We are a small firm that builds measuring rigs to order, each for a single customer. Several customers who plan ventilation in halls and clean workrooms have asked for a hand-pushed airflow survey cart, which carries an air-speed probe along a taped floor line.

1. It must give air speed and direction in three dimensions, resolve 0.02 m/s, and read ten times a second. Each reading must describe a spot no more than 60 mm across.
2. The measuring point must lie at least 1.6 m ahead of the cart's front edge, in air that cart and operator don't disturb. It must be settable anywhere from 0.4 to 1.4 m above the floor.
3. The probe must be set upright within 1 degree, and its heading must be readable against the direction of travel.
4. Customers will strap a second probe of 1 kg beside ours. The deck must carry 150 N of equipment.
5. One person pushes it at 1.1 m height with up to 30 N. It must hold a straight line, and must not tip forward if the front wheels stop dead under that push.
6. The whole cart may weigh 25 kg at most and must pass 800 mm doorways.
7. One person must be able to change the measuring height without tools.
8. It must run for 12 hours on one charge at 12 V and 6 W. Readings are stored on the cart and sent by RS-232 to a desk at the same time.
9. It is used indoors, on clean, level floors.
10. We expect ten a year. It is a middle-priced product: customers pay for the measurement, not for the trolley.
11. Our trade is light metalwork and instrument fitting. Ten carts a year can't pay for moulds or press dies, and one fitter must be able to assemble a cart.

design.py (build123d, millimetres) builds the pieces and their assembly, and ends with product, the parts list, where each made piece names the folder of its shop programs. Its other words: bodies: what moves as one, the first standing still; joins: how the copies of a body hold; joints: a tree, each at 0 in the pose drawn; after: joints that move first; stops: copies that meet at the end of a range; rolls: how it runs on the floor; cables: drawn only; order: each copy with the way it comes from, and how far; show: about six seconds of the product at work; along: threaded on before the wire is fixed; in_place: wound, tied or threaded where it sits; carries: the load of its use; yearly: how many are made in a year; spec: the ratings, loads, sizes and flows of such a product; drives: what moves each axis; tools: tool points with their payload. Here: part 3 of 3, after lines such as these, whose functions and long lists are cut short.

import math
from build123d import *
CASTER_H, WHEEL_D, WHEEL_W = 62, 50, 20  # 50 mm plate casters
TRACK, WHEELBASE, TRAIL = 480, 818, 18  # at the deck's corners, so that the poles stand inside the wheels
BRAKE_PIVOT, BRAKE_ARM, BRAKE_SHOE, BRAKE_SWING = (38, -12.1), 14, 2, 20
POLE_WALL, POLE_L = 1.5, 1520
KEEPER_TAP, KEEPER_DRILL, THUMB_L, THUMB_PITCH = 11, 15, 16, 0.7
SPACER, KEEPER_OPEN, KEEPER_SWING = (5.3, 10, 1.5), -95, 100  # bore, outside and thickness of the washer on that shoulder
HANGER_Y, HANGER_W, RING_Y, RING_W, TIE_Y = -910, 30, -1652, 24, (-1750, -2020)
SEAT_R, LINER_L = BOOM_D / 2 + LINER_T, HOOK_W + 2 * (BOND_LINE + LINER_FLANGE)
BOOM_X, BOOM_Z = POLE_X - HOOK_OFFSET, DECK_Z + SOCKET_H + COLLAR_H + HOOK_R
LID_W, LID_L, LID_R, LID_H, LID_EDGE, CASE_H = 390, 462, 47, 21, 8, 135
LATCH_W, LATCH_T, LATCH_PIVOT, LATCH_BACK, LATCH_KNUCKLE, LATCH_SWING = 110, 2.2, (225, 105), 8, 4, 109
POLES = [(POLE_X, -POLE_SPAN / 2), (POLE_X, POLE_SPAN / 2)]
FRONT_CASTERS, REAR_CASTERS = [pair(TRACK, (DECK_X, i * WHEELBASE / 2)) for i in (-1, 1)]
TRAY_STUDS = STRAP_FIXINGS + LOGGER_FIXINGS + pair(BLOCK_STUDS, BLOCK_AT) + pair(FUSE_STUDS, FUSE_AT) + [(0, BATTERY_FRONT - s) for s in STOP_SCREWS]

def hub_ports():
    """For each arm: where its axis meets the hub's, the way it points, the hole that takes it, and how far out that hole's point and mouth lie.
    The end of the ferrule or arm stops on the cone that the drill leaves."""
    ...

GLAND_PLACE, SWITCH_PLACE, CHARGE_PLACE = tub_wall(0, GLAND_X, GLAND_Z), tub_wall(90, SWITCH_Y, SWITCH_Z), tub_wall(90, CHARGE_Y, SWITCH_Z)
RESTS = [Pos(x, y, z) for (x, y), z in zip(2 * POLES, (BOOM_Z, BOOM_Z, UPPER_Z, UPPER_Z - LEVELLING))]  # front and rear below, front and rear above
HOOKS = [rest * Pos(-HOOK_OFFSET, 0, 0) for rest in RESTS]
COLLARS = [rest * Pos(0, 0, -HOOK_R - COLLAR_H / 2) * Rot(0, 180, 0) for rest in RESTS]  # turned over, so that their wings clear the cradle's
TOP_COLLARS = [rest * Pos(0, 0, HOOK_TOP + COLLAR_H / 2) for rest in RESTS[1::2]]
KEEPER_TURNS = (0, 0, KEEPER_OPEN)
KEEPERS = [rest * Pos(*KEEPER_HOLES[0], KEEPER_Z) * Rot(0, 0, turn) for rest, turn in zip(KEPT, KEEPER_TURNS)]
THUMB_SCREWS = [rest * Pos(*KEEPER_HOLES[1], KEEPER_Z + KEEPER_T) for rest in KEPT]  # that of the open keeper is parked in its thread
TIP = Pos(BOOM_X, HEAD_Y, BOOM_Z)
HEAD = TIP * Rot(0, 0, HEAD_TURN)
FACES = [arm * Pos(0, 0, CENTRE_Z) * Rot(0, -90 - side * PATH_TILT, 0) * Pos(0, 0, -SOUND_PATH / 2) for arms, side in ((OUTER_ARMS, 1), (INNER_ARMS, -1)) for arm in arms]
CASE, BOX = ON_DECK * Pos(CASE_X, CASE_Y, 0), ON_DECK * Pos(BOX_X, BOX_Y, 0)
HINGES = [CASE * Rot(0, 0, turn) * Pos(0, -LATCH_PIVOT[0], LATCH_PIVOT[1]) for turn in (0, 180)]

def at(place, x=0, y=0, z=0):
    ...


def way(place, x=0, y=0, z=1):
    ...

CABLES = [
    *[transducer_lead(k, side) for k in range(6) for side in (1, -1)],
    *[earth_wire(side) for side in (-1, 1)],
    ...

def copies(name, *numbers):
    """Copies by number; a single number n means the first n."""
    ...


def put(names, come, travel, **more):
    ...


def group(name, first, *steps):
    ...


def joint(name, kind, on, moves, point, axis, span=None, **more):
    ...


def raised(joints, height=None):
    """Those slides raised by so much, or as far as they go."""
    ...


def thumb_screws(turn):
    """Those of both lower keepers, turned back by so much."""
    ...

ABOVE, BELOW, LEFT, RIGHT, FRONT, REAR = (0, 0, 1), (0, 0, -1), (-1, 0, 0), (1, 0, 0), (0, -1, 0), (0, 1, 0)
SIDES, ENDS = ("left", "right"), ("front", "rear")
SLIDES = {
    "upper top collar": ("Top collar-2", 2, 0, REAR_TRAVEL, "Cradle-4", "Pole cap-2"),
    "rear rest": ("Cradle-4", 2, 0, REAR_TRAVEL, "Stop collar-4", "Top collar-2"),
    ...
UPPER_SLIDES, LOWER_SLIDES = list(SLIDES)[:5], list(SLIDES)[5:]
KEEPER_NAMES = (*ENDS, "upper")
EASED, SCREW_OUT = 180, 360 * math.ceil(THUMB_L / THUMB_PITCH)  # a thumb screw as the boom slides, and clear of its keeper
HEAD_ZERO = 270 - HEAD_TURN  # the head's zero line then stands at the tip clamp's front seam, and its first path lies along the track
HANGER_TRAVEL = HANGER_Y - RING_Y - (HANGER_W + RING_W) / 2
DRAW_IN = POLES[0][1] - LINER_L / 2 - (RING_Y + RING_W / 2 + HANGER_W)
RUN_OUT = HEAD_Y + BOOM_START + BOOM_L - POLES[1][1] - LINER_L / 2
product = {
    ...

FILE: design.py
    "joins": [
        *[[f"Pole-{n}", f"Pole socket-{k}", "clamp"] for k, n in enumerate((1, 1, 2, 2), 1)],
        *[[f"Pole cap-{k}", f"Pole-{k}", "glue"] for k in (1, 2)],
        *[[f"Liner-{k}", f"Cradle-{k}", "glue"] for k in (1, 2, 3, 4)],
        *[[f"Keeper pad-{k}", f"Keeper-{k}", "glue"] for k in (1, 2, 3)],
        ["Boom cap-1", "Boom-1", "glue"], ["Stop ring-1", "Boom-1", "press"], *[[tie, "Boom-1", "tie"] for tie in copies("Cable tie", 2)],
        ["Stem cap-1", "Stem-1", "glue"], ["Level vial-1", "Tip clamp-2", "glue"],  # the level is bedded with the stem plumb
        # "solder" is silver brazing by torch, in a fixture. It holds the stem in a V, clocked by the hole in its waist, and a cube at the measuring
        # centre, from whose faces six pins enter the pods: these turn each arm into its path's plane and set facing mouths 52 apart. The pins then
        # slide back into the cube, which turns 30 degrees and lifts out. The frame is pickled and polished before any transducer goes in
        ["Hub dowel-1", "Stem-1", "press"], ["Hub dowel-1", "Hub-1", "press"], ["Hub-1", "Stem-1", "solder"],
        *[j for k in (1, 2, 3) for j in ([f"Ferrule-{k}", "Hub-1", "solder"], [f"Outer arm-{k}", f"Ferrule-{k}", "solder"], [f"Inner arm-{k}", "Hub-1", "solder"],
                                         [f"Pod-{k}", f"Outer arm-{k}", "solder"], [f"Pod-{k + 3}", f"Inner arm-{k}", "solder"])],
        *[j for k in range(1, 7) for j in ([f"Piezo disc-{k}", f"Transducer cup-{k}", "glue"], [f"Transducer cup-{k}", f"Isolating sleeve-{k}", "press"], [f"Isolating sleeve-{k}", f"Pod-{k}", "press"])],
        # Each cup is held home on its gasket until the glue has set; each path is then measured with slip gauges, and its length is stored
        *[[f"Rim gasket-{k}", f"{name}-{k}", "glue"] for k in range(1, 7) for name in ("Transducer cup", "Pod")],
        *[[stud, "Tray-1", "press"] for stud in copies("Tray stud", len(TRAY_STUDS))],
        *[[pad, "Battery strap-1", "glue"] for pad in copies("Battery pad", 3)],
        *[[part, "Box chassis-1", "press"] for part in copies("Clinch nut", 4) + copies("Standoff", 4)],
        ["Main switch-1", "Case tub-1", "snap"], ["Instrument switch-1", "Box chassis-1", "snap"], ["Run lamp-1", "Box chassis-1", "glue"], ["Line coupler-1", "Coupler clip-1", "clamp"],
    ],
    "joints": [
        *[joint(f"{side} front wheel", "hinge", "frame", f"{side} front wheel", (x, y, WHEEL_D / 2), RIGHT) for side, (x, y) in zip(SIDES, FRONT_CASTERS)],
        *[j for k, (side, (x, y)) in enumerate(zip(SIDES, REAR_CASTERS), 1) for j in (
            joint(f"{side} swivel", "hinge", "frame", f"{side} swivel", (x, y, CASTER_H - 8), ABOVE),
            joint(f"{side} rear wheel", "hinge", f"{side} swivel", f"{side} rear wheel", (x, y + TRAIL, WHEEL_D / 2), RIGHT),
            joint(f"{side} brake", "hinge", f"{side} swivel", f"{side} brake", (x, y + BRAKE_PIVOT[0], CASTER_H + BRAKE_PIVOT[1]), LEFT, [0, BRAKE_SWING], holds_by=[f"Brake pedal-{k}", f"Swivel fork-{k}"]))],
        # To change height the boom is drawn in until its weight lies between the poles, and the top collar is moved first. With the boom out, the
        # collars keep it up when either cradle's wing screw is eased. The two lower cradles are set one by one, and move here as one
        *[joint(name, "slide", "frame", "carriage" if name == "boom height" else name, at(RESTS[pole - 1]), ABOVE, [low, high], holds_by=[clamp, f"Pole-{pole}"], **({"after": raised(list(SLIDES)[:k])} if k else {}))
          for k, (name, (clamp, pole, low, high, _, _)) in enumerate(SLIDES.items())],
        # A keeper is opened only with the boom drawn in, when nothing lifts it
        *[j for k, (name, on, turn) in enumerate(zip(KEEPER_NAMES, ("carriage", "carriage", "rear rest"), KEEPER_TURNS), 1) for j in (
            joint(f"{name} thumb screw", "screw", on, f"{name} thumb screw", at(THUMB_SCREWS[k - 1]), ABOVE, [0, SCREW_OUT], pitch=THUMB_PITCH, comes_out=True),
            joint(f"{name} keeper", "hinge", on, f"{name} keeper", at(KEEPERS[k - 1]), ABOVE, [-KEEPER_SWING - turn, KEEPER_SWING - turn],
                  holds_by=[f"Thumb screw-{k}", f"Keeper-{k}"], after={f"{name} thumb screw": SCREW_OUT}))],
        # Both keepers press on the boom; eased, they let it turn about its axis too, until the level is centred
        joint("boom extension", "slide", "carriage", "boom", at(HOOKS[0]), FRONT, [-DRAW_IN, RUN_OUT], holds_by=["Keeper pad-2", "Boom-1"], after={"hanger": HANGER_TRAVEL, **thumb_screws(EASED)}),
        # The hanger slides freely with the cables in it, and can be unwrapped too
        joint("hanger", "slide", "boom", "hanger", (BOOM_X, HANGER_Y, BOOM_Z), FRONT, [HANGER_Y + HANGER_W / 2 + LINER_L / 2 - POLES[0][1], HANGER_TRAVEL]),
        # The head turns half round each way from its zero. It has no stop: the twist of its cables ends the range
        joint("head alignment", "hinge", "boom", "head", at(TIP), ABOVE, [HEAD_ZERO - 180, HEAD_ZERO + 180], holds_by=["Tip clamp-1", "Stem-1"]),
        # Each latch's top springs up as its barb passes the lid's catch; it moves here as a rigid piece
        *[joint(f"{side} latch", "hinge", "frame", f"{side} latch", at(place), way(place, 1, 0, 0), [0, LATCH_SWING], holds_by=[f"Latch-{k}", "Case lid-1"])
          for k, (side, place) in enumerate(zip(ENDS, HINGES), 1)],
        # The lid only lies on the tub, and is lifted right off once both latches are open
        joint("lid", "slide", "frame", "lid", at(CASE, 0, 0, CASE_H), ABOVE, [0, 60], comes_out=True, holds_by="hand", after={f"{side} latch": LATCH_SWING for side in ENDS}),
    ],
    "stops": [
        *[{"joint": f"{name} keeper", "at": i * KEEPER_SWING - turn, "between": [f"Keeper pad-{k}", f"Cradle-{n}"]}
          for k, (name, n, turn) in enumerate(zip(KEEPER_NAMES, (1, 2, 4), KEEPER_TURNS), 1) for i in (-1, 1)],
        *[{"joint": name, "at": value, "between": [clamp, other]} for name, (clamp, _, low, high, under, over) in SLIDES.items() for value, other in ((low, under), (high, over))],
        *[{"joint": f"{side} latch", "at": LATCH_SWING, "between": [f"Latch-{k}", "Case tub-1"]} for k, side in enumerate(ENDS, 1)],
        {"joint": "boom extension", "at": RUN_OUT, "between": ["Boom cap-1", "Liner-2"]},
        {"joint": "boom extension", "at": -DRAW_IN, "between": ["Cable hanger-1", "Liner-1"]},
        {"joint": "hanger", "at": HANGER_TRAVEL, "between": ["Cable hanger-1", "Stop ring-1"]},
        *[{"joint": f"{side} brake", "at": BRAKE_SWING, "between": [f"Brake pedal-{k}", f"Rear wheel-{k}"]} for k, side in enumerate(SIDES, 1)],
    ],
    "rolls": {"along": list(FRONT), "wheels": [[f"{side} {axle} wheel", f"{axle.title()} wheel-{k}"] for axle in ENDS for k, side in enumerate(SIDES, 1)]},
    "cables": CABLES,
    "order": [
        {"put": ["Deck-1"]},
        put(copies("Deck insert", 8), BELOW, 20),
        put(copies("Pole socket", 4), ABOVE, 40), put(copies("Backing plate", 2), BELOW, 30), put(copies("Foot bolt", 8), ABOVE, 70),  # left loose until the poles are clamped
        *[put([f"Fixed fork-{k}", f"Front wheel-{k}"], BELOW, 30) for k in (1, 2)],
        *[put([f"{name}-{k}" for name in ("Swivel plate", "Swivel fork", "Rear wheel", "Brake pedal")], BELOW, 30) for k in (1, 2)],
        put(copies("Caster screw", 8) + copies("Plate screw", 8), BELOW, 70),  # with threadlocker, as are the foot bolts, socket screws and keeper screws
        put(copies("Pole", 2), ABOVE, 70), put(copies("Socket screw", 1, 2, 5, 6), REAR, 30), put(copies("Socket screw", 3, 4, 7, 8), FRONT, 30),
        *[group(f"keeper {k}", f"Keeper-{k}", put(f"Keeper pad-{k}", BELOW, 10)) for k in (1, 2, 3)],
        *[group(f"cradle {k}", f"Cradle-{k}", put(f"Liner-{k}", ABOVE, 30), put(f"Wing screw-{k}", RIGHT, 30)) for k in (1, 2, 3, 4)],
        *[group(f"collar {k}", collar, put(f"Collar screw-{k}", way(place, 1, 0, 0), 30))
          for k, (collar, place) in enumerate(zip(copies("Stop collar", 4) + copies("Top collar", 2), COLLARS + TOP_COLLARS), 1)],
        *[put(f"@{name}", ABOVE, POLE_L) for name in ("collar 1", "cradle 1", "collar 3", "cradle 3", "collar 2", "cradle 2", "collar 5", "collar 4", "cradle 4", "collar 6")],
        put(copies("Pole cap", 2), ABOVE, 20),
        put("Stop angle-1", ABOVE, 20), put(copies("Deck screw", 2), ABOVE, 100),
        group("tub", ["Case tub-1", *copies("Latch", 2)],
              put("Gland-1", way(GLAND_PLACE), 20), put("Gland nut-1", way(GLAND_PLACE, z=-1), 20), put("Main switch-1", way(SWITCH_PLACE), 30),
              put("Charging socket-1", way(CHARGE_PLACE), 20), put("Charging socket nut-1", way(CHARGE_PLACE, z=-1), 20)),
        put("@tub", ABOVE, 150),
        group("strap", "Battery strap-1", put("Battery pad-1", BELOW, 110), put("Battery pad-2", RIGHT, 20), put("Battery pad-3", LEFT, 20)),
        group("tray", "Tray-1", put(copies("Tray stud", len(TRAY_STUDS)), BELOW, 20), put(["Battery-1", "Logger-1", "Terminal block-1", "Fuse holder-1"], ABOVE, 30),
              put("@strap", ABOVE, 110), put("Stop angle-2", ABOVE, 110), put(copies("Tray nut", len(TRAY_STUDS)), ABOVE, 110)),
        put("@tray", ABOVE, 150), put(copies("Case bolt", 4), ABOVE, 170), put(copies("Case washer", 4), BELOW, 30), put(copies("Case nut", 4), BELOW, 30),
        put("Case lid-1", ABOVE, 40, aside={f"Latch-{k}": way(place, 0, -45, 0) for k, place in enumerate(HINGES, 1)}),  # with the latches swung open
        group("chassis", "Box chassis-1", put(copies("Clinch nut", 1, 2), RIGHT, 10), put(copies("Clinch nut", 3, 4), LEFT, 10), put(copies("Standoff", 4), BELOW, 15),
              put("Plug guard-1", FRONT, 20), put(copies("Guard screw", 2), REAR, 15),
              put("Measuring board-1", ABOVE, 90), put(copies("Board screw", 4), ABOVE, 90),
              put([*copies("Head socket", 2), "Data socket-1", "Instrument switch-1"], FRONT, 25), put("Data socket-2", REAR, 25),
              put([*copies("Head socket nut", 2), "Data socket nut-1", "Run lamp-1"], REAR, 20), put("Data socket nut-2", FRONT, 20)),
        put("@chassis", ABOVE, 40), put(copies("Box bolt", 4), ABOVE, 120), put(copies("Box washer", 4), BELOW, 30), put(copies("Box nut", 4), BELOW, 30),
        put("Box cover-1", ABOVE, 100), put(copies("Cover screw", 1, 2), LEFT, 15), put(copies("Cover screw", 3, 4), RIGHT, 15),
        group("coupler", "Line coupler-1", put("Coupler clip-1", LEFT, 40)),
        put("@coupler", ABOVE, 20), put(copies("Lead clip", 3), ABOVE, 20), put("Loop strap-1", ABOVE, 20), put(copies("Deck screw", 3, 4, 5, 6, 7), ABOVE, 30),
        group("boom", "Boom-1", put("Boom cap-1", REAR, 20), put("Cable hanger-1", FRONT, 1400), put("Stop ring-1", FRONT, 950), {"put": copies("Cable tie", 2), "in_place": "tied"}),
        put("@boom", ABOVE, 60),
        put(copies("Keeper washer", 3), ABOVE, 20), *[put(f"@keeper {k}", ABOVE, 20) for k in (1, 2, 3)], put(copies("Keeper screw", 3), ABOVE, 20), put(copies("Thumb screw", 3), ABOVE, 20),
        *[group(f"transducer {k}", f"Transducer cup-{k}", *[put(f"{name}-{k}", way(face, z=-1), 8) for name in ("Piezo disc", "Rim gasket", "Isolating sleeve")]) for k, face in enumerate(FACES, 1)],
        group("head", "Hub-1", put("Stem-1", BELOW, 15), put("Hub dowel-1", way(HEAD, 1, 0, 0), 10),
              *[put(f"Inner arm-{k}", way(HEAD, *out), 10) for k, (_, out, *_) in enumerate(hub_ports()[3:], 1)],
              *[put(f"{name}-{k}", way(HEAD, *out), 25) for k, (_, out, *_) in enumerate(hub_ports()[:3], 1) for name in ("Ferrule", "Outer arm")],
              *[put(f"Pod-{k}", way(face), 10) for k, face in enumerate(FACES, 1)], *[put(f"@transducer {k}", way(face), 10) for k, face in enumerate(FACES, 1)],
              put("Stem cap-1", BELOW, 15)),
        group("far half", "Tip clamp-2", put(copies("Clamp nut", 3), RIGHT, 15)),
        put("@far half", RIGHT, 30), put("@head", LEFT, 40), put("Tip clamp-1", LEFT, 30), put([*copies("Pinch screw", 2), "Cross screw-1"], LEFT, 35),
        put("Level vial-1", ABOVE, 8), {"put": copies("Cable marker", 3), "in_place": "threaded"},
        put([*copies("Head plug", 2), "Data plug-1"], FRONT, 20), put("Data plug-2", REAR, 20),
    ],
    "drives": [],  # pushed and set by hand
    "tools": [{"on": "Tip clamp-1", "at": at(TIP), "payload_kg": 1}],  # a further probe is strapped to the tip clamp; the head itself carries nothing
    "carries": [{"on": ["Deck-1"], "newtons": 150}],
    "show": [
        {"move": {"roll": 600}, "seconds": 1.2},
        {"move": thumb_screws(EASED), "seconds": 0.2},
        {"move": {"boom extension": -700, "hanger": HANGER_TRAVEL, **raised(UPPER_SLIDES, 500)}, "seconds": 1.1},
        {"move": raised(LOWER_SLIDES, 750), "seconds": 1.1},
        {"move": {"boom extension": 0, "hanger": 0, "head alignment": HEAD_ZERO + 180}, "seconds": 1.1},
        {"move": {"head alignment": HEAD_ZERO, **thumb_screws(0)}, "seconds": 0.6},
        {"move": {"roll": 1100}, "seconds": 1},
    ],
    "spec": {"grams": 23900, "volts": 12, "watts": 6, "run_hours": 12,
             "loads": [{"on": "Pole-2", "newtons": 30, "way": list(FRONT), "at": [*POLES[1], 1100]}]},  # the cart is pushed by its rear pole
}
